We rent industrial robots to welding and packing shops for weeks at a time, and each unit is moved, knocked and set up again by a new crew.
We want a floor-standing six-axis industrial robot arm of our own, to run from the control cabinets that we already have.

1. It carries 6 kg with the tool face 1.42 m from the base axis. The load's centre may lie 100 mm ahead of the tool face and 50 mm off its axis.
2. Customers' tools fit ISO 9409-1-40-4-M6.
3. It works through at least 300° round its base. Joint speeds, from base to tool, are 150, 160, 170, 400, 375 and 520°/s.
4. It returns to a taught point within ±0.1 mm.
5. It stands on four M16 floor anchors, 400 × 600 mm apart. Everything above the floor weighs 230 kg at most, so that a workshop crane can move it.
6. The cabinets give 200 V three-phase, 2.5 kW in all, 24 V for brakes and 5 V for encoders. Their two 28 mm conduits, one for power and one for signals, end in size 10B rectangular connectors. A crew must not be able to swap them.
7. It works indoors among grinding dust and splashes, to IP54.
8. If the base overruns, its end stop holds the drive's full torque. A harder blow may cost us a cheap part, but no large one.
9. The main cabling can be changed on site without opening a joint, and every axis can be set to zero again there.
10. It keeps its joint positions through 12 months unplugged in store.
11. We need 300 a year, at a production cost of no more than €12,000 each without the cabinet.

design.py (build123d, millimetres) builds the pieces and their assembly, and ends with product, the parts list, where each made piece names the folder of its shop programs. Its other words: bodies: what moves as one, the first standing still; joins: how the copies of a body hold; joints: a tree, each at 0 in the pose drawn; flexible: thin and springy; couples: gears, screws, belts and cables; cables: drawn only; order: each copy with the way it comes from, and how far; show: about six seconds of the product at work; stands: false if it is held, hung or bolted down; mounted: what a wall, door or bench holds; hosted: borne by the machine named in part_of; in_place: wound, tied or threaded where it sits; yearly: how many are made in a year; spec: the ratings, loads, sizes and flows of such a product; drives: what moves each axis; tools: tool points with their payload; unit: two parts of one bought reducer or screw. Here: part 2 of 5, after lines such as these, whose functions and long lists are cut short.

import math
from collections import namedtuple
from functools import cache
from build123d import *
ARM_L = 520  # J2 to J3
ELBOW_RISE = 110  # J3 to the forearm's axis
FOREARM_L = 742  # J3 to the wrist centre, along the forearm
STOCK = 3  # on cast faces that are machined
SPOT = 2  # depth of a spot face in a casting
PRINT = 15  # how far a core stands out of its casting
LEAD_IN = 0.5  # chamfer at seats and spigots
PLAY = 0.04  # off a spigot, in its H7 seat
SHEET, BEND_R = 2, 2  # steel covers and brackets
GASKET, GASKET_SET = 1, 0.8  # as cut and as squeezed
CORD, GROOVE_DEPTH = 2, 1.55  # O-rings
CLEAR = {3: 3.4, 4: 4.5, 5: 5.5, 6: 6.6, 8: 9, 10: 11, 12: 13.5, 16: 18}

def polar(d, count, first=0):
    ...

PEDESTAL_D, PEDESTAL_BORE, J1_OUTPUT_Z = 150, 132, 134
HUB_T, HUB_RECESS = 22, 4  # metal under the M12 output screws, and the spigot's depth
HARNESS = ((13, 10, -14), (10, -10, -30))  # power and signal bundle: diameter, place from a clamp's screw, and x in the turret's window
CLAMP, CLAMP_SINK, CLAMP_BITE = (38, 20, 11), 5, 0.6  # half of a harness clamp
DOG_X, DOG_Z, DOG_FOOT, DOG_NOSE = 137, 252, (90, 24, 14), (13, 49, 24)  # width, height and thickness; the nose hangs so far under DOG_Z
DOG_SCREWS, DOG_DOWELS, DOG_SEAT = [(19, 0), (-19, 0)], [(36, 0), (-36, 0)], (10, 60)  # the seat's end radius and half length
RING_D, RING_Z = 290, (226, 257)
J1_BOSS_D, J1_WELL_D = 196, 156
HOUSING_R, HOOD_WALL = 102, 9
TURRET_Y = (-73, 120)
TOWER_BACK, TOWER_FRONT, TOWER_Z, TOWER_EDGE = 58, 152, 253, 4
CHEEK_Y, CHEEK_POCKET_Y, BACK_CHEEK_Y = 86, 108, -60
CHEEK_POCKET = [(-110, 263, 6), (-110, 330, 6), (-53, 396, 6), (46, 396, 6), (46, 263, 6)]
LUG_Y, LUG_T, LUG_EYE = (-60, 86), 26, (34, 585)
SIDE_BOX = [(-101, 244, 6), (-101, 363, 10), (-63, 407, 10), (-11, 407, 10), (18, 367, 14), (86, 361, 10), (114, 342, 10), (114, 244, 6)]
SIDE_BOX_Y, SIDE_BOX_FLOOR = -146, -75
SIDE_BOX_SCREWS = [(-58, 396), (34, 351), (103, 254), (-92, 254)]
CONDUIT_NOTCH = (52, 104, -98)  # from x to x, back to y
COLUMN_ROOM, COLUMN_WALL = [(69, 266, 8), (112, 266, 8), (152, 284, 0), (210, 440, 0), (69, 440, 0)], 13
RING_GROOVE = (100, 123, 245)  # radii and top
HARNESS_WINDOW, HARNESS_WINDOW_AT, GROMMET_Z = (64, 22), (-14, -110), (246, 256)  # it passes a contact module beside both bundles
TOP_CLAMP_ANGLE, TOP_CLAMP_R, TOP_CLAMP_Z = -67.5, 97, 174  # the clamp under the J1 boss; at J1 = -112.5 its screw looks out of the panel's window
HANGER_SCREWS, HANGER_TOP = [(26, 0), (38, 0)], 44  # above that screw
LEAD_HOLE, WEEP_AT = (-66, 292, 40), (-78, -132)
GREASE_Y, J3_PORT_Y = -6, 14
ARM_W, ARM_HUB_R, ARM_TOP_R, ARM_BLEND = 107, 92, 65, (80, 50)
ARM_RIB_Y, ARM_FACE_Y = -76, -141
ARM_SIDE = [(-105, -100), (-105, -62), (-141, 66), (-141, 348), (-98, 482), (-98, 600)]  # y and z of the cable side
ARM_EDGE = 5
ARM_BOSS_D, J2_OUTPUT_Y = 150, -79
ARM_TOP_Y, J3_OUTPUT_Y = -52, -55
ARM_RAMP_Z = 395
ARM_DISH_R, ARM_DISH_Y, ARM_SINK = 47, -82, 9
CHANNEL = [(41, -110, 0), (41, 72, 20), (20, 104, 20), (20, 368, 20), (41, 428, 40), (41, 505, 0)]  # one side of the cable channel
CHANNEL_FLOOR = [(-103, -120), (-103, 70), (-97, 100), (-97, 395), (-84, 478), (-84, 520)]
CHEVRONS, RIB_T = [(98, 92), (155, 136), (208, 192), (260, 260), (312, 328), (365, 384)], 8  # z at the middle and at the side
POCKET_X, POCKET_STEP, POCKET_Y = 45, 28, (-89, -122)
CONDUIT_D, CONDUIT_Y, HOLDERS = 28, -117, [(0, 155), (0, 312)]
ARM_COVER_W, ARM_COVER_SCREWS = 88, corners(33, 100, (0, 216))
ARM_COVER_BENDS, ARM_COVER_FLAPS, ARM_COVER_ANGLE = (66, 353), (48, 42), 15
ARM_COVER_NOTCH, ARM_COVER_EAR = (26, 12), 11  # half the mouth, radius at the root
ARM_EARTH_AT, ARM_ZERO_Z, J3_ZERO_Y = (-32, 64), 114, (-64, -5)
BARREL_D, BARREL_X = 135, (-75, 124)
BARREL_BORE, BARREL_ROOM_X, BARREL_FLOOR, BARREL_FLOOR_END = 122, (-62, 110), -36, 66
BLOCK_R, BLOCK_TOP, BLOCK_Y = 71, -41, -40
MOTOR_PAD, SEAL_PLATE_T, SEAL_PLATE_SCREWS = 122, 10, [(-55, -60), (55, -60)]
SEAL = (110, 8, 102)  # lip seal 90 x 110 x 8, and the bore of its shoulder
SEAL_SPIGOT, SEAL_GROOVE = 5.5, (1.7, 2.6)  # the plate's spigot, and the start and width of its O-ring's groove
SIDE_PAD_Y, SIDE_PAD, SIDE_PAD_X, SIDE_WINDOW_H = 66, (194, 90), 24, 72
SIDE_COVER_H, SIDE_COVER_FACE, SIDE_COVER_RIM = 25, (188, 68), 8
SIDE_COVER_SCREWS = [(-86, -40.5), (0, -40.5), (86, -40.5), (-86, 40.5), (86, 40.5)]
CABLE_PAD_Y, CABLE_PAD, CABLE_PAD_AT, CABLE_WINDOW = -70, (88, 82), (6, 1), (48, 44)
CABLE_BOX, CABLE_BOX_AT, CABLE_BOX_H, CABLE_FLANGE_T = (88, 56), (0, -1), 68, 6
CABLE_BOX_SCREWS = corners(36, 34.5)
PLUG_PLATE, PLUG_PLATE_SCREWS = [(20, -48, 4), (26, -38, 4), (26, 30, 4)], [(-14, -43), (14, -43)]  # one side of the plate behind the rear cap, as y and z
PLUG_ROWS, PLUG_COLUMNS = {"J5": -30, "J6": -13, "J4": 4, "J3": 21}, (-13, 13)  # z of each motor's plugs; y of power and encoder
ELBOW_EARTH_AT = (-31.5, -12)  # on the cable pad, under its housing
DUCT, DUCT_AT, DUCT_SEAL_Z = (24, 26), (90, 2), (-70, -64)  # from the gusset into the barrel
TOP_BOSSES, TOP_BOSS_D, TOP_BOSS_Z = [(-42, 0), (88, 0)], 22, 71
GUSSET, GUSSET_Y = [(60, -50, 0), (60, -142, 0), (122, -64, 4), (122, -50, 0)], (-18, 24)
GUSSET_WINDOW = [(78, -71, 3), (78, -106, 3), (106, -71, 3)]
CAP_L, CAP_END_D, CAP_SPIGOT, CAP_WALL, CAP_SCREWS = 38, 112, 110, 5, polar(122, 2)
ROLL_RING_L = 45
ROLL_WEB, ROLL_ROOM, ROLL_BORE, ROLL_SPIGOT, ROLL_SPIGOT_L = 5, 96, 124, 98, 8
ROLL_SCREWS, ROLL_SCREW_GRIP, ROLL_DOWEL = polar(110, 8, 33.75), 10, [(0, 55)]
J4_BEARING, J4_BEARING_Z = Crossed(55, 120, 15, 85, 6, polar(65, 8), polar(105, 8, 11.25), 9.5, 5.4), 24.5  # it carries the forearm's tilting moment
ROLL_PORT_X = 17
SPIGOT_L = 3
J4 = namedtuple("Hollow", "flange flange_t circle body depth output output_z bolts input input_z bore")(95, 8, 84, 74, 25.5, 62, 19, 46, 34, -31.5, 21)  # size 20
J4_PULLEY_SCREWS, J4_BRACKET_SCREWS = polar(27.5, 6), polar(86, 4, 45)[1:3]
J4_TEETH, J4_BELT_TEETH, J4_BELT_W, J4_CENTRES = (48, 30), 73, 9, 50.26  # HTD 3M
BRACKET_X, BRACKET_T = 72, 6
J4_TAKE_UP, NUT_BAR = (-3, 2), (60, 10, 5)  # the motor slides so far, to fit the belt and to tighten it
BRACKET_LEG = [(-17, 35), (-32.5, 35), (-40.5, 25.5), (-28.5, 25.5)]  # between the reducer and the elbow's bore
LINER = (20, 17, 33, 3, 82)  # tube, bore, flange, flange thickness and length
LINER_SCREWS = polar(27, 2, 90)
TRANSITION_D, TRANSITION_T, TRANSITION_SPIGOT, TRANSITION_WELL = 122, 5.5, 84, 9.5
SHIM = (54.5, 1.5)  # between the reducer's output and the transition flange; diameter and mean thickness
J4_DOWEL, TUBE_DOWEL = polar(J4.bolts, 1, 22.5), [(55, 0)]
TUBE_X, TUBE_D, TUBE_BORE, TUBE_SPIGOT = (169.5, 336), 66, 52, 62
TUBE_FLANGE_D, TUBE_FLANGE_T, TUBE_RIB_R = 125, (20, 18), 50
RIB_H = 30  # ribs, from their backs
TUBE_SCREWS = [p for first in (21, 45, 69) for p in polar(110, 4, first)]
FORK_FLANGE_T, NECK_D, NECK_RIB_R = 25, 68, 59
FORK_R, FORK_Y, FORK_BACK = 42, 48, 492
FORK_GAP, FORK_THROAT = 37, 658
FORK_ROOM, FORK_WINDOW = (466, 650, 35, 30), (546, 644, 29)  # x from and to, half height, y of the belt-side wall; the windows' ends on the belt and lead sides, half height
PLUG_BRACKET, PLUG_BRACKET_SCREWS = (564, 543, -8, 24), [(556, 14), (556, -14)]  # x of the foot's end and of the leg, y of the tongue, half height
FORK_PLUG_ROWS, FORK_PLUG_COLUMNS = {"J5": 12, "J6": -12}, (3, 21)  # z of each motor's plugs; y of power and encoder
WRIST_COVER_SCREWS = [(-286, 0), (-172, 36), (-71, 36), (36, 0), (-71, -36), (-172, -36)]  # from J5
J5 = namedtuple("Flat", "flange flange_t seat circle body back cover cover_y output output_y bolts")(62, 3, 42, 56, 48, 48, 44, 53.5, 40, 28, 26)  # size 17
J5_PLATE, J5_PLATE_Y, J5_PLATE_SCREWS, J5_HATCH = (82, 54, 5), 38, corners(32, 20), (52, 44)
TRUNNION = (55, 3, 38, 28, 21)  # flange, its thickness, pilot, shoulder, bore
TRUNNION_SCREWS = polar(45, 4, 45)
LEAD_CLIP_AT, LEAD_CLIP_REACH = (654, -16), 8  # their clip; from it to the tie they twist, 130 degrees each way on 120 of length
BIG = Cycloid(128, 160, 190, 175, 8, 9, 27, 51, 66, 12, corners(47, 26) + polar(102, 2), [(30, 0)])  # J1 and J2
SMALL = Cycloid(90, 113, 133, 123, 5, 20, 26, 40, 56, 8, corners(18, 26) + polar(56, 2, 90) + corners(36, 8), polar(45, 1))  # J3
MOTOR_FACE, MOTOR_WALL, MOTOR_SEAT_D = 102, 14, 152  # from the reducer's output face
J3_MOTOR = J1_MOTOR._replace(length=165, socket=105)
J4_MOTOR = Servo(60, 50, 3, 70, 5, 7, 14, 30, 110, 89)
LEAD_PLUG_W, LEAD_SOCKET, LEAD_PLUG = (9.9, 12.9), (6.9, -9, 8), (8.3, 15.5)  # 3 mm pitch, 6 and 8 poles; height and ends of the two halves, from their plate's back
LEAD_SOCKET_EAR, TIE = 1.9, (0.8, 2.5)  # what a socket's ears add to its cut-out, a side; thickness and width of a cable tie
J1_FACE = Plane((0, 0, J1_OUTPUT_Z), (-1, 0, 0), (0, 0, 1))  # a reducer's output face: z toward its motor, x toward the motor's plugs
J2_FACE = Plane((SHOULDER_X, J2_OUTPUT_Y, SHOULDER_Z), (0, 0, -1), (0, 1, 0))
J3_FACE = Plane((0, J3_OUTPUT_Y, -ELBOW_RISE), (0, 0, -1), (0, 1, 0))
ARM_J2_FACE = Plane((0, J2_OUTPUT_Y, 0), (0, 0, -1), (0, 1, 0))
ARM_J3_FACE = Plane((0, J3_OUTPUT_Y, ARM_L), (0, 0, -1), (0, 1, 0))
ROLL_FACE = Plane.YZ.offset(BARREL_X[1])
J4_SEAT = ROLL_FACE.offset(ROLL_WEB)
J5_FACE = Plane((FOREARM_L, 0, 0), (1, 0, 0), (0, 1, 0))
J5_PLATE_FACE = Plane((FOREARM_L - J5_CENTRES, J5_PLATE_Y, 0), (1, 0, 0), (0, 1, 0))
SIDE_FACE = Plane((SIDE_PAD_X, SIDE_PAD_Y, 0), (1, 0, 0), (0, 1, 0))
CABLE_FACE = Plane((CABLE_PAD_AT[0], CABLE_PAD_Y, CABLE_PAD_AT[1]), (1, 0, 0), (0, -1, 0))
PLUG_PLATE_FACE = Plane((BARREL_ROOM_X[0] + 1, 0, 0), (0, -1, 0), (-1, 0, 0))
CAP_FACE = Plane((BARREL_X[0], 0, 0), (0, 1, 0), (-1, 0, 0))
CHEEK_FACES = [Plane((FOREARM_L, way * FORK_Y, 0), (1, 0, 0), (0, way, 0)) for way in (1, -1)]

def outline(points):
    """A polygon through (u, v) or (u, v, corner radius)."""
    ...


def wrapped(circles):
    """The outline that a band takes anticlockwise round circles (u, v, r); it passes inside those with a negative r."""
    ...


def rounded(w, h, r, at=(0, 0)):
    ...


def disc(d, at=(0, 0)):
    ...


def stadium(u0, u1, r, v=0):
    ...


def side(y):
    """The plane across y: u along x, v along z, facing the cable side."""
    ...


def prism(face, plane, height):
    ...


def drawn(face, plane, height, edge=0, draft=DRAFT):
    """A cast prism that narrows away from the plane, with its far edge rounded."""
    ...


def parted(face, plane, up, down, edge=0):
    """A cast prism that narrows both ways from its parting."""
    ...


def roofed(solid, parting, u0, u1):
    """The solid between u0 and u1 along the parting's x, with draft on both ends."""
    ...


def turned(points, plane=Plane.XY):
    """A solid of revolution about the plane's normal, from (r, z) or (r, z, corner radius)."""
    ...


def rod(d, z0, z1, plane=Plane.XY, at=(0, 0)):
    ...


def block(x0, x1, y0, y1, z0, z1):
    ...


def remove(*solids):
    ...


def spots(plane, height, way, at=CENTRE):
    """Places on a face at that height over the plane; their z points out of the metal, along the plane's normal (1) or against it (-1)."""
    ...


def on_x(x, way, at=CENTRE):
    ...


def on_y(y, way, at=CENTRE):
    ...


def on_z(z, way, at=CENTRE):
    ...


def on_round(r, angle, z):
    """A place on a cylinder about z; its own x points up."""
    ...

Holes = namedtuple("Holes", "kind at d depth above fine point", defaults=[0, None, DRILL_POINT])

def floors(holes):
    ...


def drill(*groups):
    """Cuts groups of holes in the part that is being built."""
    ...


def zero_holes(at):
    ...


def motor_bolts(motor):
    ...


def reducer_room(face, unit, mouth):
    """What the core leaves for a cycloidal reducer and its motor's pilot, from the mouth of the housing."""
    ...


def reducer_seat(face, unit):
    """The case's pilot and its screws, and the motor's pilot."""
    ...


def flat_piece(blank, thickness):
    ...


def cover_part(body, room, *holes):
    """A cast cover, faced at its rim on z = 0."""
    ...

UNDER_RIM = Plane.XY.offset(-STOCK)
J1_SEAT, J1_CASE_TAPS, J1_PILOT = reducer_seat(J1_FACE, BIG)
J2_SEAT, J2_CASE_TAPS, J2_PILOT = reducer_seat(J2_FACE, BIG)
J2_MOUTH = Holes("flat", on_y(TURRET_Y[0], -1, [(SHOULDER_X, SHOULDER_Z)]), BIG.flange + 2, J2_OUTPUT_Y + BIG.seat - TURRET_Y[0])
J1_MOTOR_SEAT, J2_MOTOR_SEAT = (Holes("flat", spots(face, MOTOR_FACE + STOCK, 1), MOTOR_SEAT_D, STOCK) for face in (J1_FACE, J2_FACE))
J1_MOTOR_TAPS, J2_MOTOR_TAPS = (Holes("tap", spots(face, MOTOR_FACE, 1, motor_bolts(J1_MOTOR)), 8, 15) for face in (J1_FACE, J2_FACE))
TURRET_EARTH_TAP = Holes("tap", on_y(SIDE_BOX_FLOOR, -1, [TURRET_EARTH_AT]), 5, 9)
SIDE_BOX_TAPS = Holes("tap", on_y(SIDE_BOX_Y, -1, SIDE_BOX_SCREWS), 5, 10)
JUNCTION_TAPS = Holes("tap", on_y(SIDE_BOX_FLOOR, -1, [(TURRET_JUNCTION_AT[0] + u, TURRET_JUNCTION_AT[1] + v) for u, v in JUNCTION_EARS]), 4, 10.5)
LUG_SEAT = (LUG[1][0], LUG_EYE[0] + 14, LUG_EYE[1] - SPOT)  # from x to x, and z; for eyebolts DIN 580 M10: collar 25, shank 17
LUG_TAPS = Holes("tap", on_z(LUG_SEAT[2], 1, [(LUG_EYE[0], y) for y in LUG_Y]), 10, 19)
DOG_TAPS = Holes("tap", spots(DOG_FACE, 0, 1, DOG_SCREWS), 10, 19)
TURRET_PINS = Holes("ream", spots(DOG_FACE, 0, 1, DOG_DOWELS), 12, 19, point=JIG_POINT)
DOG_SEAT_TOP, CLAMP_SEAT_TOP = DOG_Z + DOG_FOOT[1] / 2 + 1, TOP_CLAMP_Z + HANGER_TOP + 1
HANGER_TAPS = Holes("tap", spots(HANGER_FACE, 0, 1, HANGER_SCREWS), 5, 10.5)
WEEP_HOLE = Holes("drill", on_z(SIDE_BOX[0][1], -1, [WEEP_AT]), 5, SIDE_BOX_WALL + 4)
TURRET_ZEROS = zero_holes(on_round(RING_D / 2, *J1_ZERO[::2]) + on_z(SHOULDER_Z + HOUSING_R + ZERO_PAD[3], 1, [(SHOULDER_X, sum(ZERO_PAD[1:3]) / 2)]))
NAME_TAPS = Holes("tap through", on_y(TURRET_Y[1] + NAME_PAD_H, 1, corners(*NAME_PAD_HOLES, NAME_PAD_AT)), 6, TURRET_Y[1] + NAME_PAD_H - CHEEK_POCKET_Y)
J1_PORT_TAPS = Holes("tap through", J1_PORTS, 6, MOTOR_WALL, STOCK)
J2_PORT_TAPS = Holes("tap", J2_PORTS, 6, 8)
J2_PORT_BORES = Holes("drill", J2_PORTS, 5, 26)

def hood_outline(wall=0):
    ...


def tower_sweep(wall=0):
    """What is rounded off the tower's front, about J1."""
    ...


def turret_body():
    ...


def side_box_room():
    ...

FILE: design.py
@cache
def turret_room():
    motor_y = J2_OUTPUT_Y + MOTOR_FACE + STOCK
    with BuildPart() as room:
        add(reducer_room(J1_FACE, BIG, BIG.seat - STOCK))
        add(rod(J1_WELL_D, MOTOR_FACE + STOCK, RING_Z[1] + 1 - J1_OUTPUT_Z, J1_FACE) & block(-100, TOWER_BACK + 1, BACK_CHEEK_Y - 1, 100, 0, 300))
        add(rod(MOTOR_SEAT_D + 2, MOTOR_FACE + STOCK, MOTOR_FACE + STOCK + 5, J1_FACE))
        add(reducer_room(J2_FACE, BIG, TURRET_Y[0] - J2_OUTPUT_Y))
        add(drawn(hood_outline(), side(motor_y), motor_y - TURRET_Y[1] - PRINT))
        add(prism(outline(CHEEK_POCKET), side(CHEEK_POCKET_Y), CHEEK_POCKET_Y - CHEEK_Y + 2))
        column = prism(outline(COLUMN_ROOM), side(CHEEK_POCKET_Y), CHEEK_POCKET_Y - BACK_CHEEK_Y + 2)
        add(column.cut(tower_sweep(COLUMN_WALL + 2), rod(2 * HOUSING_R + 6, 0, MOTOR_FACE + STOCK + 1, J2_FACE)))
        inner, outer, top = RING_GROOVE
        groove = turned([(inner - 2, RING_Z[0] - STOCK - 1), (outer + 1, RING_Z[0] - STOCK - 1), (outer, top, 5), (inner, top, 5)])
        add(groove - block(0, RING_D, -DOG_FOOT[0] / 2 - 3, DOG_FOOT[0] / 2 + 3, 0, top + 1))  # the ring is solid behind the stop dog
        add(prism(side_box_room(), side(SIDE_BOX_FLOOR), SIDE_BOX_FLOOR - SIDE_BOX_Y + PRINT))
        add(prism(rounded(32, 54, 10, (85, 304)), side(BACK_CHEEK_Y + 4), BACK_CHEEK_Y + 6 - SIDE_BOX_FLOOR))  # from the side box into the column
        add(prism(disc(LEAD_HOLE[2], LEAD_HOLE[:2]), side(BACK_CHEEK_Y + 4), BACK_CHEEK_Y + 6 - SIDE_BOX_FLOOR))
        add(prism(rounded(*HARNESS_WINDOW, 10, HARNESS_WINDOW_AT), Plane.XY.offset(RING_Z[0] - STOCK - 2), 43))
        x0, x1, y1 = CONDUIT_NOTCH
        add(prism(outline([(x0, y1, 14), (x1, y1, 14), (x1, SIDE_BOX_Y - 6, 0), (x0, SIDE_BOX_Y - 6, 0)]), Plane.XY.offset(330), 38))
    return room.part


def make_turret():
    with BuildPart() as turret:
        add(turret_body())
        remove(turret_room())
        remove(rod(J1_BOSS_D + 2, BIG.seat - 10, BIG.seat, J1_FACE), block(-120, 130, SIDE_BOX_Y - 10, SIDE_BOX_Y, 230, 420))
        remove(turned([(RING_GROOVE[0], RING_Z[0]), (RING_D, RING_Z[0]), (RING_D, RING_Z[0] - 10), (RING_GROOVE[0], RING_Z[0] - 10)]))  # the V-ring's track
        remove(prism(wrapped([(DOG_X + DOG_SEAT[0], way * DOG_SEAT[1], DOG_SEAT[0]) for way in (1, -1)]), Plane.XY, DOG_SEAT_TOP),
               block(TOP_CLAMP_R, RING_D, -CLAMP[1], CLAMP[1], 0, CLAMP_SEAT_TOP).rotate(Axis.Z, TOP_CLAMP_ANGLE))
        remove(*(block(0, LUG_SEAT[1], y - LUG_T, y + LUG_T, LUG_SEAT[2], LUG_EYE[1] + 1) for y in LUG_Y))
        drill(J2_MOUTH, J1_MOTOR_SEAT, J2_MOTOR_SEAT)
        drill(J1_SEAT, J1_CASE_TAPS, J1_PILOT, J1_MOTOR_TAPS, J2_SEAT, J2_CASE_TAPS, J2_PILOT, J2_MOTOR_TAPS)
        drill(SIDE_BOX_TAPS, JUNCTION_TAPS, TURRET_EARTH_TAP, LUG_TAPS, NAME_TAPS, J1_PORT_TAPS, J2_PORT_TAPS)
        drill(J2_PORT_BORES, DOG_TAPS, TURRET_PINS, HANGER_TAPS, WEEP_HOLE, TURRET_ZEROS)
    return turret.part


HANGER_HOLES = Holes("drill", on_z(CLAMP[2], 1, HANGER_SCREWS), CLEAR[5], CLAMP[2])
HANGER_CLAMP_TAP = Holes("tap through", on_z(CLAMP[2], 1), 5, CLAMP[2])


def clamp_section(top):
    """Half of a twin clamp, from its back to the middle of the bundles; it reaches to u = top."""
    length, _, h = CLAMP
    with BuildSketch() as section:
        add(outline([(-length / 2, 0), (top, 0), (top, h), (-length / 2, h)]))
        remove(*(disc(d - CLAMP_BITE, (u, h)) for d, u, _ in HARNESS))
    return section.face()


def make_clamp_hanger():
    """The inner half of the upper harness clamp. It hangs from the J1 boss, down to where a driver reaches the clamp's screw through the base's panel window."""
    with BuildPart() as hanger:
        extrude(Plane.XZ * clamp_section(HANGER_TOP), CLAMP[1] / 2, both=True)
        drill(HANGER_HOLES, HANGER_CLAMP_TAP)
    return hanger.part


def turret_cover_blank():
    with BuildSketch() as blank:
        add(outline(SIDE_BOX))
        offset(amount=-1.5)
        remove(*(disc(CLEAR[5], p) for p in SIDE_BOX_SCREWS))
    return blank.face()


def make_turret_cover():
    return flat_piece(turret_cover_blank(), SHEET)


# ================================================================ Upper arm
ARM_HUB_Y = J2_OUTPUT_Y + HUB_RECESS
ARM_J2_SEAT = Holes("seat", spots(ARM_J2_FACE, HUB_RECESS, 1), BIG.output, HUB_RECESS)
ARM_J2_HOLES = Holes("drill", spots(ARM_J2_FACE, 0, 1, BIG.bolts), CLEAR[12], HUB_T + SPOT)
ARM_J2_SPOTS = Holes("flat", spots(ARM_J2_FACE, -HUB_T - SPOT, -1, BIG.bolts), 20, SPOT)
ARM_J3_SEAT = Holes("seat", spots(ARM_J3_FACE, ARM_TOP_Y - J3_OUTPUT_Y, 1), SMALL.output, ARM_TOP_Y - J3_OUTPUT_Y)
ARM_J3_HOLES = Holes("drill", spots(ARM_J3_FACE, 0, 1, SMALL.bolts), CLEAR[8], J3_OUTPUT_Y - ARM_DISH_Y)
ARM_J3_SINKS = Holes("flat", spots(ARM_J3_FACE, ARM_DISH_Y - J3_OUTPUT_Y, -1, SMALL.bolts), 14, ARM_SINK)
ARM_SLOTS = Holes("slot", spots(ARM_J2_FACE, 0, 1, BIG.dowels) + spots(ARM_J3_FACE, 0, 1, SMALL.dowels), 8, 10)
ARM_COVER_TAPS = Holes("tap", on_y(ARM_FACE_Y, -1, ARM_COVER_SCREWS), 5, 10)
HOLDER_TAPS = Holes("tap through", on_y(CHANNEL_FLOOR[2][0], -1, HOLDERS), 6, ARM_RIB_Y - CHANNEL_FLOOR[2][0])
ARM_EARTH_TAP = Holes("tap", on_y(CHANNEL_FLOOR[0][0], -1, [ARM_EARTH_AT]), 5, 9)
ARM_OUTLET_SPOTS = Holes("flat", on_y(CHANNEL_FLOOR[0][0], -1) + on_y(ARM_DISH_Y, -1, [(0, ARM_L)]), 14, SPOT)
ARM_OUTLET_TAPS = Holes("tap", floors(ARM_OUTLET_SPOTS), 6, 8)
ARM_OUTLETS = Holes("drill", ARM_OUTLET_TAPS.at, 5, J3_OUTPUT_Y - ARM_DISH_Y)
ARM_ZEROS = zero_holes(on_y(ARM_RIB_Y, 1, [(0, ARM_ZERO_Z)]) + on_x(-ARM_TOP_R, -1, [(J3_ZERO_Y[0], ARM_L)]))


def arm_outline():
    half = ARM_W / 2
    low, high = (math.sqrt((r + blend) ** 2 - (half + blend) ** 2) for r, blend in zip((ARM_HUB_R, ARM_TOP_R), ARM_BLEND))
    right = [(half + ARM_BLEND[0], low, -ARM_BLEND[0]), (half + ARM_BLEND[1], ARM_L - high, -ARM_BLEND[1])]
    return wrapped([(0, 0, ARM_HUB_R), *right, (0, ARM_L, ARM_TOP_R), *((-u, v, r) for u, v, r in right[::-1])])


def across_arm(profile, back):
    """All that lies between a profile (y, z) and the plane y = back."""
    return prism(outline([*profile, (back, profile[-1][1]), (back, profile[0][1])]), Plane.YZ.offset(-150), 300)


@cache
def arm_body():
    with BuildPart() as body:
        add(drawn(arm_outline(), side(ARM_RIB_Y), ARM_RIB_Y - ARM_FACE_Y + 1))
        remove(across_arm([(y, z, r) for (y, z), r in zip(ARM_SIDE, (0, 60, 12, 12, 60, 0))], -200))
        skin = [f for f in body.faces() if f.normal_at().Y < -0.5]
        inner = [e for f in skin for e in f.edges() if sum(e in g.edges() for g in skin) > 1]
        fillet([e for f in skin for e in f.edges() if e not in inner], ARM_EDGE)
        channel = outline(CHANNEL + [(-u, v, r) for u, v, r in CHANNEL[::-1]])
        remove(drawn(channel, side(ARM_FACE_Y - 1), ARM_FACE_Y - 1 - ARM_DISH_Y, draft=1.5) & across_arm(CHANNEL_FLOOR, -200))
        remove(turned([(0, 0), (ARM_DISH_R, 0, 2), (ARM_DISH_R + 8, 40), (0, 40)], Plane(on_y(ARM_DISH_Y, -1, [(0, ARM_L)])[0])))
        add(drawn(disc(ARM_BOSS_D), side(ARM_RIB_Y), ARM_RIB_Y - ARM_HUB_Y - STOCK))
        add(drawn(disc(2 * ARM_TOP_R, (0, ARM_L)), side(ARM_RIB_Y), ARM_RIB_Y - ARM_TOP_Y - STOCK))
        ramp = drawn(rounded(ARM_W - 2, ARM_L - ARM_RAMP_Z, 0, (0, (ARM_L + ARM_RAMP_Z) / 2)), side(ARM_RIB_Y), ARM_RIB_Y - ARM_TOP_Y + 4)
        add(ramp & across_arm([(ARM_RIB_Y, ARM_RAMP_Z), (ARM_TOP_Y - 3, ARM_L - ARM_TOP_R + 10), (ARM_TOP_Y - 3, ARM_L)], -100))
    return body.part


@cache
def arm_room():
    """The pockets between the chevron ribs; beside the cable channel they go deeper."""
    def pocket(low, high, u0, way):
        at = lambda rib, u: rib[0] + (rib[1] - rib[0]) * u / POCKET_X
        return outline([(way * u, at(rib, u) + gap, 4) for rib, gap, us in ((low, RIB_T / 2, (u0, POCKET_X)), (high, -RIB_T / 2, (POCKET_X, u0))) for u in us])

    mouth = side(ARM_RIB_Y + 1)
    with BuildPart() as room:
        for k, (low, high) in enumerate(zip(CHEVRONS, CHEVRONS[1:])):
            for way in (1, -1):
                add(drawn(pocket(low, high, RIB_T / 2, way), mouth, ARM_RIB_Y + 1 - POCKET_Y[0]))
                if k:
                    add(drawn(pocket(low, high, POCKET_STEP, way), mouth, ARM_RIB_Y + 1 - POCKET_Y[1]))
    return room.part


def make_upper_arm():
    with BuildPart() as arm:
        add(arm_body())
        remove(arm_room())
        remove(rod(ARM_BOSS_D + 2, HUB_RECESS, 20, ARM_J2_FACE), rod(2 * ARM_TOP_R + 2, ARM_TOP_Y - J3_OUTPUT_Y, 20, ARM_J3_FACE))
        drill(ARM_J2_SEAT, ARM_J2_HOLES, ARM_J2_SPOTS, ARM_J3_SEAT, ARM_J3_HOLES, ARM_J3_SINKS, ARM_SLOTS, ARM_COVER_TAPS, HOLDER_TAPS, ARM_OUTLET_SPOTS)
        drill(ARM_OUTLET_TAPS, ARM_EARTH_TAP, ARM_ZEROS)
        drill(ARM_OUTLETS)
    return arm.part


def make_arm_cover():
    """Lies on z = 0 with y along the arm; both flaps fold down."""
    low, high = ARM_COVER_BENDS
    with BuildPart() as cover:
        extrude(rounded(ARM_COVER_W, high - low, 0, (0, (low + high) / 2)), SHEET)
        for start, way, length in zip(ARM_COVER_BENDS, (-1, 1), ARM_COVER_FLAPS):
            hinge = Axis((0, start, -BEND_R), (-way, 0, 0))
            root = ARM_COVER_NOTCH[1]
            for u in (1, -1):
                section = Plane((u * (ARM_COVER_W / 2 + root) / 2, start, SHEET / 2), (1, 0, 0), (0, way, 0)) * rounded(ARM_COVER_W / 2 - root, SHEET, 0)
                add(Solid.revolve(section, ARM_COVER_ANGLE, hinge))
                add(prism(arm_cover_ear(u, start, way, length), Plane.XY, SHEET).rotate(hinge, ARM_COVER_ANGLE))
            remove(rod(2 * root, -1, SHEET + 1, at=(0, start)))
        drill(Holes("drill", on_z(SHEET, 1, ARM_COVER_SCREWS), CLEAR[5], SHEET))
    return cover.part


def arm_cover_ear(u, start, way, length):
    """One of the four ears beside the conduit, laid flat from its bend."""
    mouth, root = ARM_COVER_NOTCH
    return outline([(u * root, start, 0), (u * ARM_COVER_W / 2, start, 0), (u * ARM_COVER_W / 2, start + way * length, ARM_COVER_EAR - 2), (u * mouth, start + way * length, ARM_COVER_EAR)])


# ================================================================ Elbow
J3_SEAT, J3_CASE_TAPS, J3_PILOT = reducer_seat(J3_FACE, SMALL)
J3_MOUTH = Holes("ring seat", on_y(BLOCK_Y, -1, [(0, -ELBOW_RISE)]), SMALL.flange + 1, J3_OUTPUT_Y + SMALL.seat - BLOCK_Y)
J3_MOTOR_TAPS = Holes("tap", spots(J3_FACE, MOTOR_FACE, 1, motor_bolts(J3_MOTOR)), 8, 16)
SEAL_PLATE_TAPS = Holes("tap", on_y(BLOCK_Y, -1, SEAL_PLATE_SCREWS), 8, 19)
ROLL_SEAT = Holes("seat", spots(ROLL_FACE, 0, 1), ROLL_SPIGOT, BARREL_X[1] - BARREL_ROOM_X[1] + 4)
ROLL_TAPS = Holes("tap", spots(ROLL_FACE, 0, 1, ROLL_SCREWS), 5, 11.5)
ELBOW_PIN = Holes("ream", spots(ROLL_FACE, 0, 1, ROLL_DOWEL), 5, 9)
CAP_SEAT = Holes("seat", spots(CAP_FACE, 0, 1), CAP_SPIGOT, BARREL_ROOM_X[0] - BARREL_X[0])
CAP_TAPS = Holes("tap", spots(CAP_FACE, 0, 1, CAP_SCREWS), 4, 9)
SIDE_TAPS = Holes("tap", spots(SIDE_FACE, 0, 1, SIDE_COVER_SCREWS), 4, 10)
CABLE_BOX_TAPS = Holes("tap", spots(CABLE_FACE, 0, 1, CABLE_BOX_SCREWS), 4, 9)
PLUG_PLATE_TAPS = Holes("tap", on_x(PLUG_PLATE_FACE.origin.X, -1, PLUG_PLATE_SCREWS), 4, 9.5)
ELBOW_EARTH_TAP = Holes("tap through", spots(CABLE_FACE, 0, 1, [ELBOW_EARTH_AT]), 5, 12)
TOP_TAPS = Holes("tap", on_z(TOP_BOSS_Z, 1, TOP_BOSSES), 5, 5)
ELBOW_ZERO = zero_holes(on_x(-BLOCK_R, -1, [(J3_ZERO_Y[1], -ELBOW_RISE)]))
J3_PORTS = on_x(-BLOCK_R, -1, [(J3_PORT_Y, -ELBOW_RISE)])
J3_PORT_TAPS = Holes("tap", J3_PORTS, 6, 8)
J3_PORT_BORES = Holes("drill", J3_PORTS, 5, 20)


def block_outline(top, r=5):
    """Round under J3 and square above it."""
    return wrapped([(0, -ELBOW_RISE, BLOCK_R), (BLOCK_R - r, top - r, r), (r - BLOCK_R, top - r, r)])


def seal_plate_seat():
    return wrapped([(0, -ELBOW_RISE, BLOCK_R + 1), (BLOCK_R - 10, BLOCK_TOP - 11, 11), (BARREL_X[0] - 5, BLOCK_TOP - 11, 11)])


@cache
def elbow_body():
    motor_y = J3_OUTPUT_Y + MOTOR_FACE + STOCK
    with BuildPart() as body:
        add(roofed(rod(BARREL_D, -200, 200, Plane.YZ), side(0), BARREL_X[0] - STOCK, BARREL_X[1] + STOCK))
        add(parted(block_outline(-30), side(0), STOCK - BLOCK_Y, motor_y - 8))
        add(drawn(rounded(MOTOR_PAD, MOTOR_PAD, 16, (0, -ELBOW_RISE)), side(0), -motor_y))
        add(drawn(rounded(SIDE_PAD[0] + 2, SIDE_PAD[1] + 2, 6, (SIDE_PAD_X, 0)), side(10), 10 - SIDE_PAD_Y - STOCK))
        add(drawn(rounded(CABLE_PAD[0] + 1, CABLE_PAD[1] + 1, 8, CABLE_PAD_AT), side(-40), -40 - CABLE_PAD_Y + STOCK))
        add(parted(outline(GUSSET), side(0), -GUSSET_Y[0], GUSSET_Y[1], 2))
        for at in TOP_BOSSES:
            add(turned([(0, 0), (TOP_BOSS_D / 2 + 1, 0), (TOP_BOSS_D / 2 - 1, 8, 2), (0, 8)], Plane((*at, TOP_BOSS_Z - 8))))
    return body.part


@cache
def elbow_room():
    (back, front), r = BARREL_ROOM_X, BARREL_BORE / 2
    rear, fore = CAP_SPIGOT / 2 - STOCK, ROLL_SPIGOT / 2 - STOCK
    x0, x1 = BARREL_X[0] - 2 * PRINT, BARREL_X[1] + 2 * PRINT
    with BuildPart() as room:
        add(turned([(0, back), (r, back, 6), (r, front - 3, 6), (0, front - 3)], Plane.YZ))
        remove(block(-100, BARREL_FLOOR_END, -100, 100, -100, BARREL_FLOOR))
        add(rod(2 * rear, x0, back + 1, Plane.YZ) - block(-200, 0, -100, 100, -100, BARREL_FLOOR - 14))
        add(rod(2 * fore, front - 4, x1, Plane.YZ))
        add(drawn(rounded(front - 2 - back, SIDE_WINDOW_H + 2, 5, ((back + front - 2) / 2, 0)), side(20), 20 - SIDE_PAD_Y - PRINT) & block(-100, 200, 0, 100, BARREL_FLOOR, 100))
        add(drawn(rounded(*CABLE_WINDOW, 8, CABLE_PAD_AT), side(-40), -40 - CABLE_PAD_Y + PRINT))
        add(reducer_room(J3_FACE, SMALL, BLOCK_Y - STOCK - J3_OUTPUT_Y))
        add(drawn(outline(GUSSET_WINDOW), side(GUSSET_Y[0] + 6), GUSSET_Y[0] + 6 - GUSSET_Y[1] - 6))
        add(prism(rounded(*DUCT, 5, DUCT_AT), Plane.XY.offset(-78), 28))
    return room.part


def make_elbow():
    motor_y = J3_OUTPUT_Y + MOTOR_FACE
    with BuildPart() as elbow:
        add(elbow_body())
        remove(elbow_room())
        remove(block(BARREL_X[1], 200, -100, 100, -70, 100), block(-200, BARREL_X[0], -100, 100, -70, 100))
        remove(block(-100, 200, SIDE_PAD_Y, 100, -50, 50), block(-45, 57, CABLE_PAD_Y, -100, -45, 45))
        remove(prism(seal_plate_seat(), side(BLOCK_Y), 60))
        remove(block(-70, 70, motor_y, 100, -200, -ELBOW_RISE + MOTOR_PAD / 2))
        drill(J3_MOUTH, ROLL_SEAT, CAP_SEAT)
        drill(J3_SEAT, J3_CASE_TAPS, J3_PILOT, J3_MOTOR_TAPS, SEAL_PLATE_TAPS, ROLL_TAPS, CAP_TAPS, SIDE_TAPS, CABLE_BOX_TAPS, PLUG_PLATE_TAPS, TOP_TAPS, J3_PORT_TAPS)
        drill(J3_PORT_BORES, ELBOW_EARTH_TAP, ELBOW_PIN, ELBOW_ZERO)
    return elbow.part


SEAL_PLATE_HOLES = Holes("drill", on_y(BLOCK_Y, 1, SEAL_PLATE_SCREWS), CLEAR[8], SEAL_PLATE_T)
SEAL_PLATE_SINKS = Holes("flat", on_y(BLOCK_Y - SEAL_PLATE_T, -1, SEAL_PLATE_SCREWS), 16, 7)
SEAL_FACE = Plane(on_y(BLOCK_Y, 1, [(0, -ELBOW_RISE)])[0])
SEAL_RELIEF = Holes("flat", spots(SEAL_FACE, SEAL_SPIGOT, 1), SMALL.body + 2, 1.5)  # for the nose of the reducer's case
SEAL_SEAT = Holes("seat", floors(SEAL_RELIEF), SEAL[0], SEAL[1] + 2)
SEAL_BORE = Holes("flat", SEAL_RELIEF.at, SEAL[2], SEAL_PLATE_T + SEAL_SPIGOT)

def seal_plate_outline():
    return block_outline(BLOCK_TOP - 0.5, 11)


def groove_d(seat):
    """The bottom of the O-ring's groove in a spigot for that seat."""
    return seat - 2 * GROOVE_DEPTH


def make_seal_plate():
    r, bottom, (start, width) = J3_MOUTH.d / 2 - PLAY, groove_d(J3_MOUTH.d) / 2, SEAL_GROOVE
    groove = [(r, start), (bottom, start), (bottom, start + width), (r, start + width)]
    with BuildPart() as plate:
        add(prism(seal_plate_outline(), side(BLOCK_Y), SEAL_PLATE_T))
        add(turned([(0, 0), (r, 0), *groove, (r, SEAL_SPIGOT - LEAD_IN), (r - LEAD_IN, SEAL_SPIGOT), (0, SEAL_SPIGOT)], SEAL_FACE))
        drill(SEAL_RELIEF)
        drill(SEAL_SEAT, SEAL_BORE, SEAL_PLATE_HOLES, SEAL_PLATE_SINKS)
    return plate.part


ELBOW_PLUGS = {axis: [(-y, z) for y in PLUG_COLUMNS] for axis, z in PLUG_ROWS.items()}


def socket_cutouts(plugs):
    return [rounded(w + 2 * LEAD_SOCKET_EAR, LEAD_SOCKET[0] + 0.3, 0.3, at) for pair in plugs.values() for w, at in zip(LEAD_PLUG_W, pair)]


def plug_plate_blank():
    with BuildSketch() as blank:
        add(outline(PLUG_PLATE + [(-u, v, r) for u, v, r in PLUG_PLATE[::-1]]))
        remove(*socket_cutouts(ELBOW_PLUGS), *(disc(CLEAR[4], p) for p in PLUG_PLATE_SCREWS))
    return blank.face()


def make_plug_plate():
    """The sockets of the J3 to J6 leads snap into it, and the loom plugs in from behind, under the rear cap."""
    return flat_piece(plug_plate_blank(), SHEET)


CAP_HOLES = Holes("drill", on_z(0, -1, CAP_SCREWS), CLEAR[4], 12)
CAP_SINKS = Holes("flat", on_z(CAP_L, 1, CAP_SCREWS), 8, CAP_L - 9)


def rear_cap_body():
    return turned([(0, -SPIGOT_L - 2), (BARREL_D / 2 + 0.2, -SPIGOT_L - 2), (BARREL_D / 2, 2), (CAP_END_D / 2, CAP_L, 8), (0, CAP_L)])


def rear_cap_room():
    r = CAP_SPIGOT / 2 - 4
    return turned([(0, -SPIGOT_L - 2), (r, -SPIGOT_L - 2), (r - 1, CAP_L - CAP_WALL, 6), (0, CAP_L - CAP_WALL)])


def make_rear_cap():
    r = CAP_SPIGOT / 2 - PLAY
    with BuildPart() as cap:
        add(rear_cap_body())
        remove(rear_cap_room(), turned([(0, -SPIGOT_L), (r - LEAD_IN, -SPIGOT_L), (r, LEAD_IN - SPIGOT_L), (r, 0), (80, 0), (80, -10), (0, -10)]))
        drill(CAP_HOLES, CAP_SINKS)
    return cap.part


def cap_gasket_blank():
    with BuildSketch() as blank:
        add(disc(BARREL_D))
        remove(disc(CAP_SPIGOT + 0.5), *(disc(CLEAR[4], p) for p in CAP_SCREWS))
    return blank.face()


def make_cap_gasket():
    return flat_piece(cap_gasket_blank(), GASKET)


SIDE_HOLES = Holes("drill", on_z(0, -1, SIDE_COVER_SCREWS), CLEAR[4], SIDE_COVER_RIM)
SIDE_SINKS = Holes("flat", on_z(SIDE_COVER_H, 1, SIDE_COVER_SCREWS), 8, SIDE_COVER_H - 7)


def side_cover_body():
    with BuildPart() as body:
        add(drawn(rounded(*SIDE_PAD, 5), UNDER_RIM, STOCK + SIDE_COVER_RIM))
        loft([body.faces().sort_by(Axis.Z)[-1], Plane.XY.offset(SIDE_COVER_H) * rounded(*SIDE_COVER_FACE, 4)], ruled=True)
        fillet(body.faces().sort_by(Axis.Z)[-1].edges(), 2)
    return body.part


def side_cover_room():
    length = BARREL_ROOM_X[1] - BARREL_ROOM_X[0]
    return drawn(rounded(length + 6, SIDE_WINDOW_H - 2, 6), UNDER_RIM, STOCK + SIDE_COVER_H - 4, 3, draft=8)


def make_side_cover():
    return cover_part(side_cover_body(), side_cover_room(), SIDE_HOLES, SIDE_SINKS)


def side_gasket_blank():
    with BuildSketch() as blank:
        add(rounded(*SIDE_PAD, 5))
        remove(rounded(BARREL_ROOM_X[1] - BARREL_ROOM_X[0] + 4, SIDE_WINDOW_H, 6), *(disc(CLEAR[4], p) for p in SIDE_COVER_SCREWS))
    return blank.face()


def make_side_gasket():
    return flat_piece(side_gasket_blank(), GASKET)


CABLE_BOX_HOLES = Holes("drill", on_z(0, -1, CABLE_BOX_SCREWS), CLEAR[4], CABLE_FLANGE_T)
FITTING_H = CABLE_PAD_Y - GASKET_SET - CONDUIT_Y
FITTING_AT = on_y(CABLE_BOX_AT[1] - CABLE_BOX[1] / 2 + 2.5, -1, [(0, FITTING_H)])
FITTING_SPOT = Holes("flat", [FITTING_AT[0] * Pos(0, 0, 2.5)], 37, 2.5, 1)
FITTING_TAP = Holes("tap through", FITTING_AT, 25, 9)


def cable_housing_body():
    with BuildPart() as body:
        add(drawn(rounded(*CABLE_PAD, 8), UNDER_RIM, STOCK + CABLE_FLANGE_T, 1.5))
        add(drawn(rounded(*CABLE_BOX, 5, CABLE_BOX_AT), UNDER_RIM, STOCK + CABLE_BOX_H, 3))
    return body.part


def cable_housing_mouth():
    return rounded(CABLE_BOX[0] - 9, CABLE_BOX[1] - 12, 4, (CABLE_BOX_AT[0], CABLE_BOX_AT[1] + 1.5))


def cable_housing_room():
    return drawn(cable_housing_mouth(), UNDER_RIM, STOCK + CABLE_BOX_H - 4.5, 2)


def make_cable_housing():
    return cover_part(cable_housing_body(), cable_housing_room(), CABLE_BOX_HOLES, FITTING_SPOT, FITTING_TAP)


def housing_gasket_blank():
    with BuildSketch() as blank:
        add(rounded(*CABLE_PAD, 8))
        remove(cable_housing_mouth(), *(disc(CLEAR[4], p) for p in CABLE_BOX_SCREWS))
    return blank.face()


def make_housing_gasket():
    return flat_piece(housing_gasket_blank(), GASKET)


# ================================================================ Forearm roll
J4_BEARING_TOP = J4_BEARING_Z + J4_BEARING.width
ROLL_SINKS = Holes("flat", on_z(J4_BEARING_Z, 1, ROLL_SCREWS), 9.5, J4_BEARING_Z - ROLL_SCREW_GRIP)
ROLL_HOLES = Holes("drill", floors(ROLL_SINKS), CLEAR[5], ROLL_SCREW_GRIP)
ROLL_CLOCK = Holes("slot", [Plane(at, at, (0, 0, -1)).location for at in ROLL_DOWEL], 5, 9)
ROLL_BEARING_TAPS = Holes("tap", on_z(J4_BEARING_Z, 1, J4_BEARING.outer), 5, 12)
J4_CASE_BOLTS = polar(J4.circle, 12)
ROLL_CASE_TAPS = Holes("tap through", on_z(ROLL_WEB, 1, J4_CASE_BOLTS), 3, ROLL_WEB + ROLL_SPIGOT_L)
ROLL_BRACKET_TAPS = Holes("tap through", on_z(ROLL_WEB, 1, J4_BRACKET_SCREWS), 4, ROLL_WEB + ROLL_SPIGOT_L)
ROLL_PORTS = Holes("tap", on_x(BARREL_D / 2, 1, [(0, ROLL_PORT_X)]) + on_x(-BARREL_D / 2, -1, [(0, ROLL_PORT_X)]), 4, 6)
ROLL_PORT_BORES = Holes("drill", ROLL_PORTS.at, 3.3, (BARREL_D - ROLL_ROOM) / 2 + 1)
ROLL_ZERO = zero_holes(on_round(BARREL_D / 2, -90, ROLL_PORT_X))
ROLL_OUTSIDE = [(ROLL_SPIGOT / 2 - PLAY / 2 - LEAD_IN, -ROLL_SPIGOT_L), (ROLL_SPIGOT / 2 - PLAY / 2, LEAD_IN - ROLL_SPIGOT_L), (ROLL_SPIGOT / 2 - PLAY / 2, 0), (BARREL_D / 2 - LEAD_IN, 0), (BARREL_D / 2, LEAD_IN),
                (BARREL_D / 2, ROLL_RING_L - LEAD_IN), (BARREL_D / 2 - LEAD_IN, ROLL_RING_L)]
ROLL_INSIDE = [p for d, top, bottom in ((ROLL_BORE, ROLL_RING_L, J4_BEARING_TOP - 1), (J4_BEARING.outside, J4_BEARING_TOP - 1, J4_BEARING_Z), (ROLL_ROOM, J4_BEARING_Z, ROLL_WEB), (J4.body, ROLL_WEB, -ROLL_SPIGOT_L))
               for p in ((d / 2 + LEAD_IN, top), (d / 2, top - LEAD_IN), (d / 2, bottom))]


def turned_part(profile, *holes):
    with BuildPart() as part:
        revolve(Plane.XZ * outline(profile), Axis.Z)
        if holes:
            drill(*holes)
    return part.part


def make_roll_ring():
    with BuildPart() as ring:
        revolve(Plane.XZ * outline(ROLL_OUTSIDE + ROLL_INSIDE), Axis.Z)
        drill(ROLL_SINKS, ROLL_CLOCK, ROLL_BEARING_TAPS, ROLL_CASE_TAPS, ROLL_BRACKET_TAPS, ROLL_PORTS, ROLL_ZERO)
        drill(ROLL_HOLES, ROLL_PORT_BORES)
    return ring.part


TRANSITION_FACE = J4_SEAT.offset(J4.output_z + SHIM[1])
TRANSITION_L = TUBE_X[0] - TRANSITION_FACE.origin.X
J4_OUTPUT_BOLTS = polar(J4.bolts, 8)
TRANSITION_TOP, TRANSITION_SHOULDER = TRANSITION_L + SPIGOT_L, J4_BEARING_TOP - ROLL_WEB - J4.output_z - SHIM[1]
TRANSITION_HOLES = Holes("drill", on_z(TRANSITION_TOP, 1, J4_OUTPUT_BOLTS), CLEAR[4], TRANSITION_TOP)
TRANSITION_BEARING_HOLES = Holes("drill", on_z(TRANSITION_TOP, 1, J4_BEARING.inner), CLEAR[5], TRANSITION_TOP - TRANSITION_SHOULDER)
TRANSITION_TAPS = Holes("tap through", on_z(TRANSITION_L, 1, TUBE_SCREWS), 5, TRANSITION_T)
TRANSITION_CLOCK = Holes("slot", [Plane(at, at, (0, 0, -1)).location for at in J4_DOWEL], 4, 7.5)
TRANSITION_SLOT = Holes("slot", on_z(TRANSITION_L, 1, TUBE_DOWEL), 5, TRANSITION_T + 1)


def transition_profile():
    """From the hub that stands in the bearing, over the shoulder that bears on its inner ring alone and the rim, to the spigot for the tube."""
    hub, shoulder, rim, spigot = (J4_BEARING.bore - PLAY / 2) / 2, (J4_BEARING.pitch - J4_BEARING.roller - 1) / 2, TRANSITION_D / 2, (TRANSITION_SPIGOT - PLAY) / 2
    back = TRANSITION_L - TRANSITION_T
    return ([(hub - LEAD_IN, 0), (hub, LEAD_IN), (hub, TRANSITION_SHOULDER), (shoulder, TRANSITION_SHOULDER), (shoulder, back), (rim - LEAD_IN, back), (rim, back + LEAD_IN)],
            [(rim, TRANSITION_L - LEAD_IN), (rim - LEAD_IN, TRANSITION_L), (spigot, TRANSITION_L), (spigot, TRANSITION_TOP - LEAD_IN), (spigot - LEAD_IN, TRANSITION_TOP)])


TRANSITION_BORE = J4.bore + 4


def make_transition_flange():
    """The bearing centres it, and the reducer only turns it: there is no pilot on the reducer's output, and the hub stops short of it by the shim."""
    back, front = transition_profile()
    bore = [(TRANSITION_BORE / 2, TRANSITION_TOP), (TRANSITION_BORE / 2, 0)]
    return turned_part(back + front + bore, TRANSITION_HOLES, TRANSITION_BEARING_HOLES, TRANSITION_TAPS, TRANSITION_CLOCK, TRANSITION_SLOT)


def shim_blank():
    with BuildSketch() as blank:
        add(disc(SHIM[0]))
        remove(disc(TRANSITION_BORE), *(disc(CLEAR[4], p) for p in J4_OUTPUT_BOLTS + J4_DOWEL))
    return blank.face()


def make_j4_shim():
    """Ground for each robot to the gap that is measured on it, within 0.005, so that the screws put no thrust on the two bearings."""
    return flat_piece(shim_blank(), SHIM[1])


BRACKET_FACE = Plane.YZ.offset(BRACKET_X)
BRACKET_H = BARREL_X[1] - ROLL_SPIGOT_L - BRACKET_X
BRACKET_SLOTS = [(J4_MOTOR.pilot + 0.1, J4_CENTRES, 0), *((CLEAR[5], J4_CENTRES + u, v) for u, v in motor_bolts(J4_MOTOR))]  # width and place, for the motor's pilot and screws
BRACKET_HOLES = Holes("drill", on_z(0, -1, J4_BRACKET_SCREWS), CLEAR[4], BRACKET_H)
BRACKET_BORE = Holes("seat", on_z(0, -1), LINER[0], BRACKET_T)
LINER_TAPS = Holes("tap through", on_z(0, -1, LINER_SCREWS), 3, BRACKET_T)


def bracket_outline():
    half = J4_MOTOR.frame / 2
    upper = [(J4_CENTRES + J4_TAKE_UP[1] + half, half, 4), (J4_CENTRES - half, BRACKET_LEG[0][1], 0), *((u, v, 0) for u, v in BRACKET_LEG[1:3])]
    return outline(upper + [(u, -v, r) for u, v, r in upper[::-1]])


def bracket_slots():
    return [stadium(u + J4_TAKE_UP[0], u + J4_TAKE_UP[1], w / 2, v) for w, u, v in BRACKET_SLOTS]


def bracket_legs():
    return [outline([(u, way * v) for u, v in BRACKET_LEG]) for way in (1, -1)]


def make_j4_bracket():
    """Stands on the back of the roll ring, on two legs that pass the pulley and the reducer."""
    with BuildPart() as bracket:
        extrude(bracket_outline(), BRACKET_T)
        extrude(bracket_legs(), BRACKET_H)
        extrude(bracket_slots(), BRACKET_T, mode=Mode.SUBTRACT)
        drill(BRACKET_HOLES, BRACKET_BORE, LINER_TAPS)
    return bracket.part


NUT_BAR_U = motor_bolts(J4_MOTOR)[0][0]
NUT_BAR_TAPS = Holes("tap through", on_z(0, -1, polar(2 * NUT_BAR_U, 2)), 5, NUT_BAR[2])


def nut_bar_blank():
    return rounded(*NUT_BAR[:2], 3)


def make_nut_bar():
    """Lies behind the bracket's slots and takes two of the J4 motor's screws."""
    with BuildPart() as bar:
        extrude(nut_bar_blank(), NUT_BAR[2])
        drill(NUT_BAR_TAPS)
    return bar.part


LINER_HOLES = Holes("drill", on_z(0, 1, LINER_SCREWS), CLEAR[3], LINER[3])
LINER_OUTSIDE = [(LINER[0] / 2 - 0.05 - LEAD_IN, LINER[4] - LINER[3]), (LINER[0] / 2 - 0.05, LINER[4] - LINER[3] - LEAD_IN), (LINER[0] / 2 - 0.05, 0), (LINER[2] / 2, 0), (LINER[2] / 2, -LINER[3])]


def make_cable_liner():
    return turned_part(LINER_OUTSIDE + [(LINER[1] / 2, -LINER[3]), (LINER[1] / 2, LINER[4] - LINER[3])], LINER_HOLES)


TUBE_L = TUBE_X[1] - TUBE_X[0]
TUBE_FACE = Plane.YZ.offset(TUBE_X[0])
TUBE_HOLES = [Holes("drill", on_z(z, way, TUBE_SCREWS), CLEAR[5], t) for z, way, t in zip((0, TUBE_L), (-1, 1), TUBE_FLANGE_T)]
TUBE_WAIST = (TUBE_RIB_R + 0.4, TUBE_FLANGE_T[0], TUBE_L - TUBE_FLANGE_T[1])  # the screw heads' seats are turned down to this radius
TUBE_SEAT = Holes("seat", on_z(TUBE_L, 1), TUBE_SPIGOT, SPIGOT_L + 1)
TUBE_WELL = Holes("seat", on_z(0, -1), TRANSITION_SPIGOT, TRANSITION_WELL)
TUBE_PINS = Holes("ream", on_z(0, -1, TUBE_DOWEL) + on_z(TUBE_L, 1, TUBE_DOWEL), 5, 10)
TUBE_ZERO = zero_holes(on_round(TUBE_FLANGE_D / 2, -90, TUBE_FLANGE_T[0] / 2))


def rib(start, end, plane):
    """A tapered rib whose rounded back runs from start to end (r, z), toward the plane's x."""
    a, b = (plane.from_local_coords((r, 0, z)) for r, z in (start, end))
    out = plane.y_dir.cross(b - a).normalized()
    return drawn(rounded(RIB_T + 1, (b - a).length, 0), Plane((a + b) / 2 - out * RIB_H, plane.y_dir, out), RIB_H, 2.5)


def cast_flange(u0, u1, axis, parting):
    return roofed(rod(TUBE_FLANGE_D + 4, u0 - 1, u1 + 1, axis), parting, u0, u1)


@cache
def tube_body():
    r, (waist, back, front) = TUBE_D / 2, TUBE_WAIST
    with BuildPart() as body:
        add(turned([(0, 0), (waist - 5, 0), (waist - 5, back + 1), (r, back + 1, 6), (r, front - 1, 6), (waist - 5, front - 1), (waist - 5, TUBE_L), (0, TUBE_L)]))
        add([cast_flange(u0, u1, Plane.XY, Plane.ZX) for u0, u1 in ((-STOCK, back + 2.7), (front - 2.7, TUBE_L + STOCK))])
        add([rib((TUBE_RIB_R, back - 6), (TUBE_RIB_R, front + 6), Plane((0, 0, 0), (u, v, 0), (0, 0, 1))) for u, v in polar(2, 4)])
    return body.part


def tube_room():
    return rod(TUBE_BORE, -2 * PRINT, TUBE_L + 2 * PRINT)


def make_forearm_tube():
    flange, (waist, back, front) = TUBE_FLANGE_D / 2, TUBE_WAIST
    finished = [(0, 0), (flange - LEAD_IN, 0), (flange, LEAD_IN), (flange, back), (waist, back), (waist, front), (flange, front), (flange, TUBE_L - LEAD_IN), (flange - LEAD_IN, TUBE_L), (0, TUBE_L)]
    with BuildPart() as tube:
        add(tube_body())
        remove(tube_room())
        add(turned(finished), mode=Mode.INTERSECT)
        drill(TUBE_SEAT, TUBE_WELL, *TUBE_HOLES, TUBE_PINS, TUBE_ZERO)
    return tube.part


# ================================================================ Wrist fork and wrist
FORK_X = TUBE_X[1]
FORK_RELIEFS = Holes("flat", on_x(FORK_X, -1, TUBE_SCREWS), CLEAR[5], 8)  # for the screws' plain shanks
FORK_TAPS = Holes("tap through", floors(FORK_RELIEFS), 5, FORK_FLANGE_T - FORK_RELIEFS.depth)
FORK_SLOT = Holes("slot", on_x(FORK_X, -1, TUBE_DOWEL), 5, 7)
FORK_COVER_TAPS = [Holes("tap", spots(face, 0, 1, WRIST_COVER_SCREWS), 4, 7) for face in CHEEK_FACES]
FORK_ZERO = zero_holes(on_z(FORK_R, 1, [(FOREARM_L, -(FORK_GAP + FORK_Y) / 2)]))
LEAD_CLIP_TAP = Holes("tap", on_y(-FORK_Y, -1, [LEAD_CLIP_AT]), 3, 7)
PLUG_BRACKET_TAPS = Holes("tap", on_y(FORK_Y, 1, PLUG_BRACKET_SCREWS), 3, 7)
J5_CASE_BOLTS = polar(J5.circle, 8, 22.5)
J5_MOUTH = Holes("flat", spots(J5_FACE, FORK_Y, 1), J5.flange + 1, FORK_Y - J5.seat)
J5_SEAT = Holes("seat", spots(J5_FACE, J5.seat, 1), J5.body, J5.seat - FORK_GAP + 1)
J5_CASE_TAPS = Holes("tap through", spots(J5_FACE, J5.seat, 1, J5_CASE_BOLTS), 3, J5.seat - FORK_GAP)
TRUNNION_SEAT = Holes("seat", spots(CHEEK_FACES[1], 0, 1), TRUNNION[2], FORK_Y - FORK_GAP + 1)
TRUNNION_TAPS = Holes("tap", spots(CHEEK_FACES[1], 0, 1, TRUNNION_SCREWS), 3, 7)
J5_PLATE_TAPS = Holes("tap through", spots(J5_PLATE_FACE, 0, 1, J5_PLATE_SCREWS), 4, J5_PLATE_Y - FORK_ROOM[3])
J5_POCKET = (J5_PLATE[0] + 6, J5_PLATE[1] + 2, 5)


@cache
def fork_body():
    neck_x, r = FORK_X + FORK_FLANGE_T, NECK_D / 2
    with BuildPart() as body:
        add(prism(stadium(FORK_BACK, FOREARM_L, FORK_R), side(FORK_Y + STOCK), 2 * (FORK_Y + STOCK)))
        slot = outline([(FORK_THROAT, -FORK_GAP, 6), (FORK_THROAT, FORK_GAP, 6), (FOREARM_L + 80, FORK_GAP, 0), (FOREARM_L + 80, -FORK_GAP, 0)])
        remove(prism(slot, Plane.XY.offset(-50), 100))
        add(turned([(0, FORK_X), (r + 8, FORK_X), (r + 8, neck_x - 1.5), (r, neck_x - 1.5, 6), (r + 1, FORK_BACK), (0, FORK_BACK)], Plane.YZ))
        add(cast_flange(FORK_X - SPIGOT_L - STOCK, neck_x, Plane.YZ, Plane.XY))
        for toward, end in (((0, 0, 1), (FORK_R - 2, FORK_BACK)), ((0, 1, 0), (FORK_Y - 3, FORK_BACK - FORK_R + 8))):
            add([rib((NECK_RIB_R, neck_x - 6), end, Plane((0, 0, 0), Vector(toward) * way, (1, 0, 0))) for way in (1, -1)])
    return body.part


@cache
def fork_room():
    x0, x1, half, wall = FORK_ROOM
    outside = FORK_Y + STOCK + 1
    with BuildPart() as room:
        add(prism(wrapped([(FORK_BACK, 0, half), (x1 - 6, 6 - half, 6), (x1 - 6, half - 6, 6)]), side(wall), wall + FORK_GAP))
        add(rod(TUBE_BORE, FORK_X - 2 * PRINT, FORK_BACK, Plane.YZ))
        belt_end, x1, half = FORK_WINDOW
        add(prism(wrapped([(FORK_BACK, 0, half), (x1 - 6, 6 - half, 6), (x1 - 6, half - 6, 6)]), side(0), outside))
        add(prism(rounded(*J5_HATCH, 3, (-2, 0)), J5_PLATE_FACE.offset(-12), 30))
        add(prism(wrapped([(FORK_BACK, 0, half), (belt_end - 6, 6 - half, 6), (belt_end - 6, half - 6, 6)]), side(outside), outside - wall + 1))
        add([rod(J5.body - 2 * STOCK, FORK_GAP - 1, outside, J5_FACE), rod(TRUNNION[2] - 2 * STOCK, -outside, 1 - FORK_GAP, J5_FACE)])
    return room.part


def make_wrist_fork():
    flange, spigot = TUBE_FLANGE_D / 2, TUBE_SPIGOT / 2 - PLAY / 2
    with BuildPart() as fork:
        add(fork_body())
        remove(fork_room())
        remove(*(block(FORK_BACK - FORK_R - 2, 900, way * FORK_Y, way * 70, -50, 50) for way in (1, -1)))
        remove(turned([(0, -SPIGOT_L), (spigot - LEAD_IN, -SPIGOT_L), (spigot, LEAD_IN - SPIGOT_L), (spigot, 0), (flange - LEAD_IN, 0), (flange, LEAD_IN), (flange, FORK_FLANGE_T + 1), (80, FORK_FLANGE_T + 1), (80, -10), (0, -10)], Plane.YZ.offset(FORK_X)))
        remove(prism(rounded(*J5_POCKET), J5_PLATE_FACE, 20))
        drill(J5_MOUTH, PLUG_BRACKET_TAPS, FORK_RELIEFS)
        drill(J5_SEAT, J5_CASE_TAPS, TRUNNION_SEAT, TRUNNION_TAPS, J5_PLATE_TAPS, FORK_TAPS, FORK_SLOT, *FORK_COVER_TAPS, LEAD_CLIP_TAP, FORK_ZERO)
    return fork.part


FORK_PLUGS = {axis: [(z, y) for y in FORK_PLUG_COLUMNS] for axis, z in FORK_PLUG_ROWS.items()}
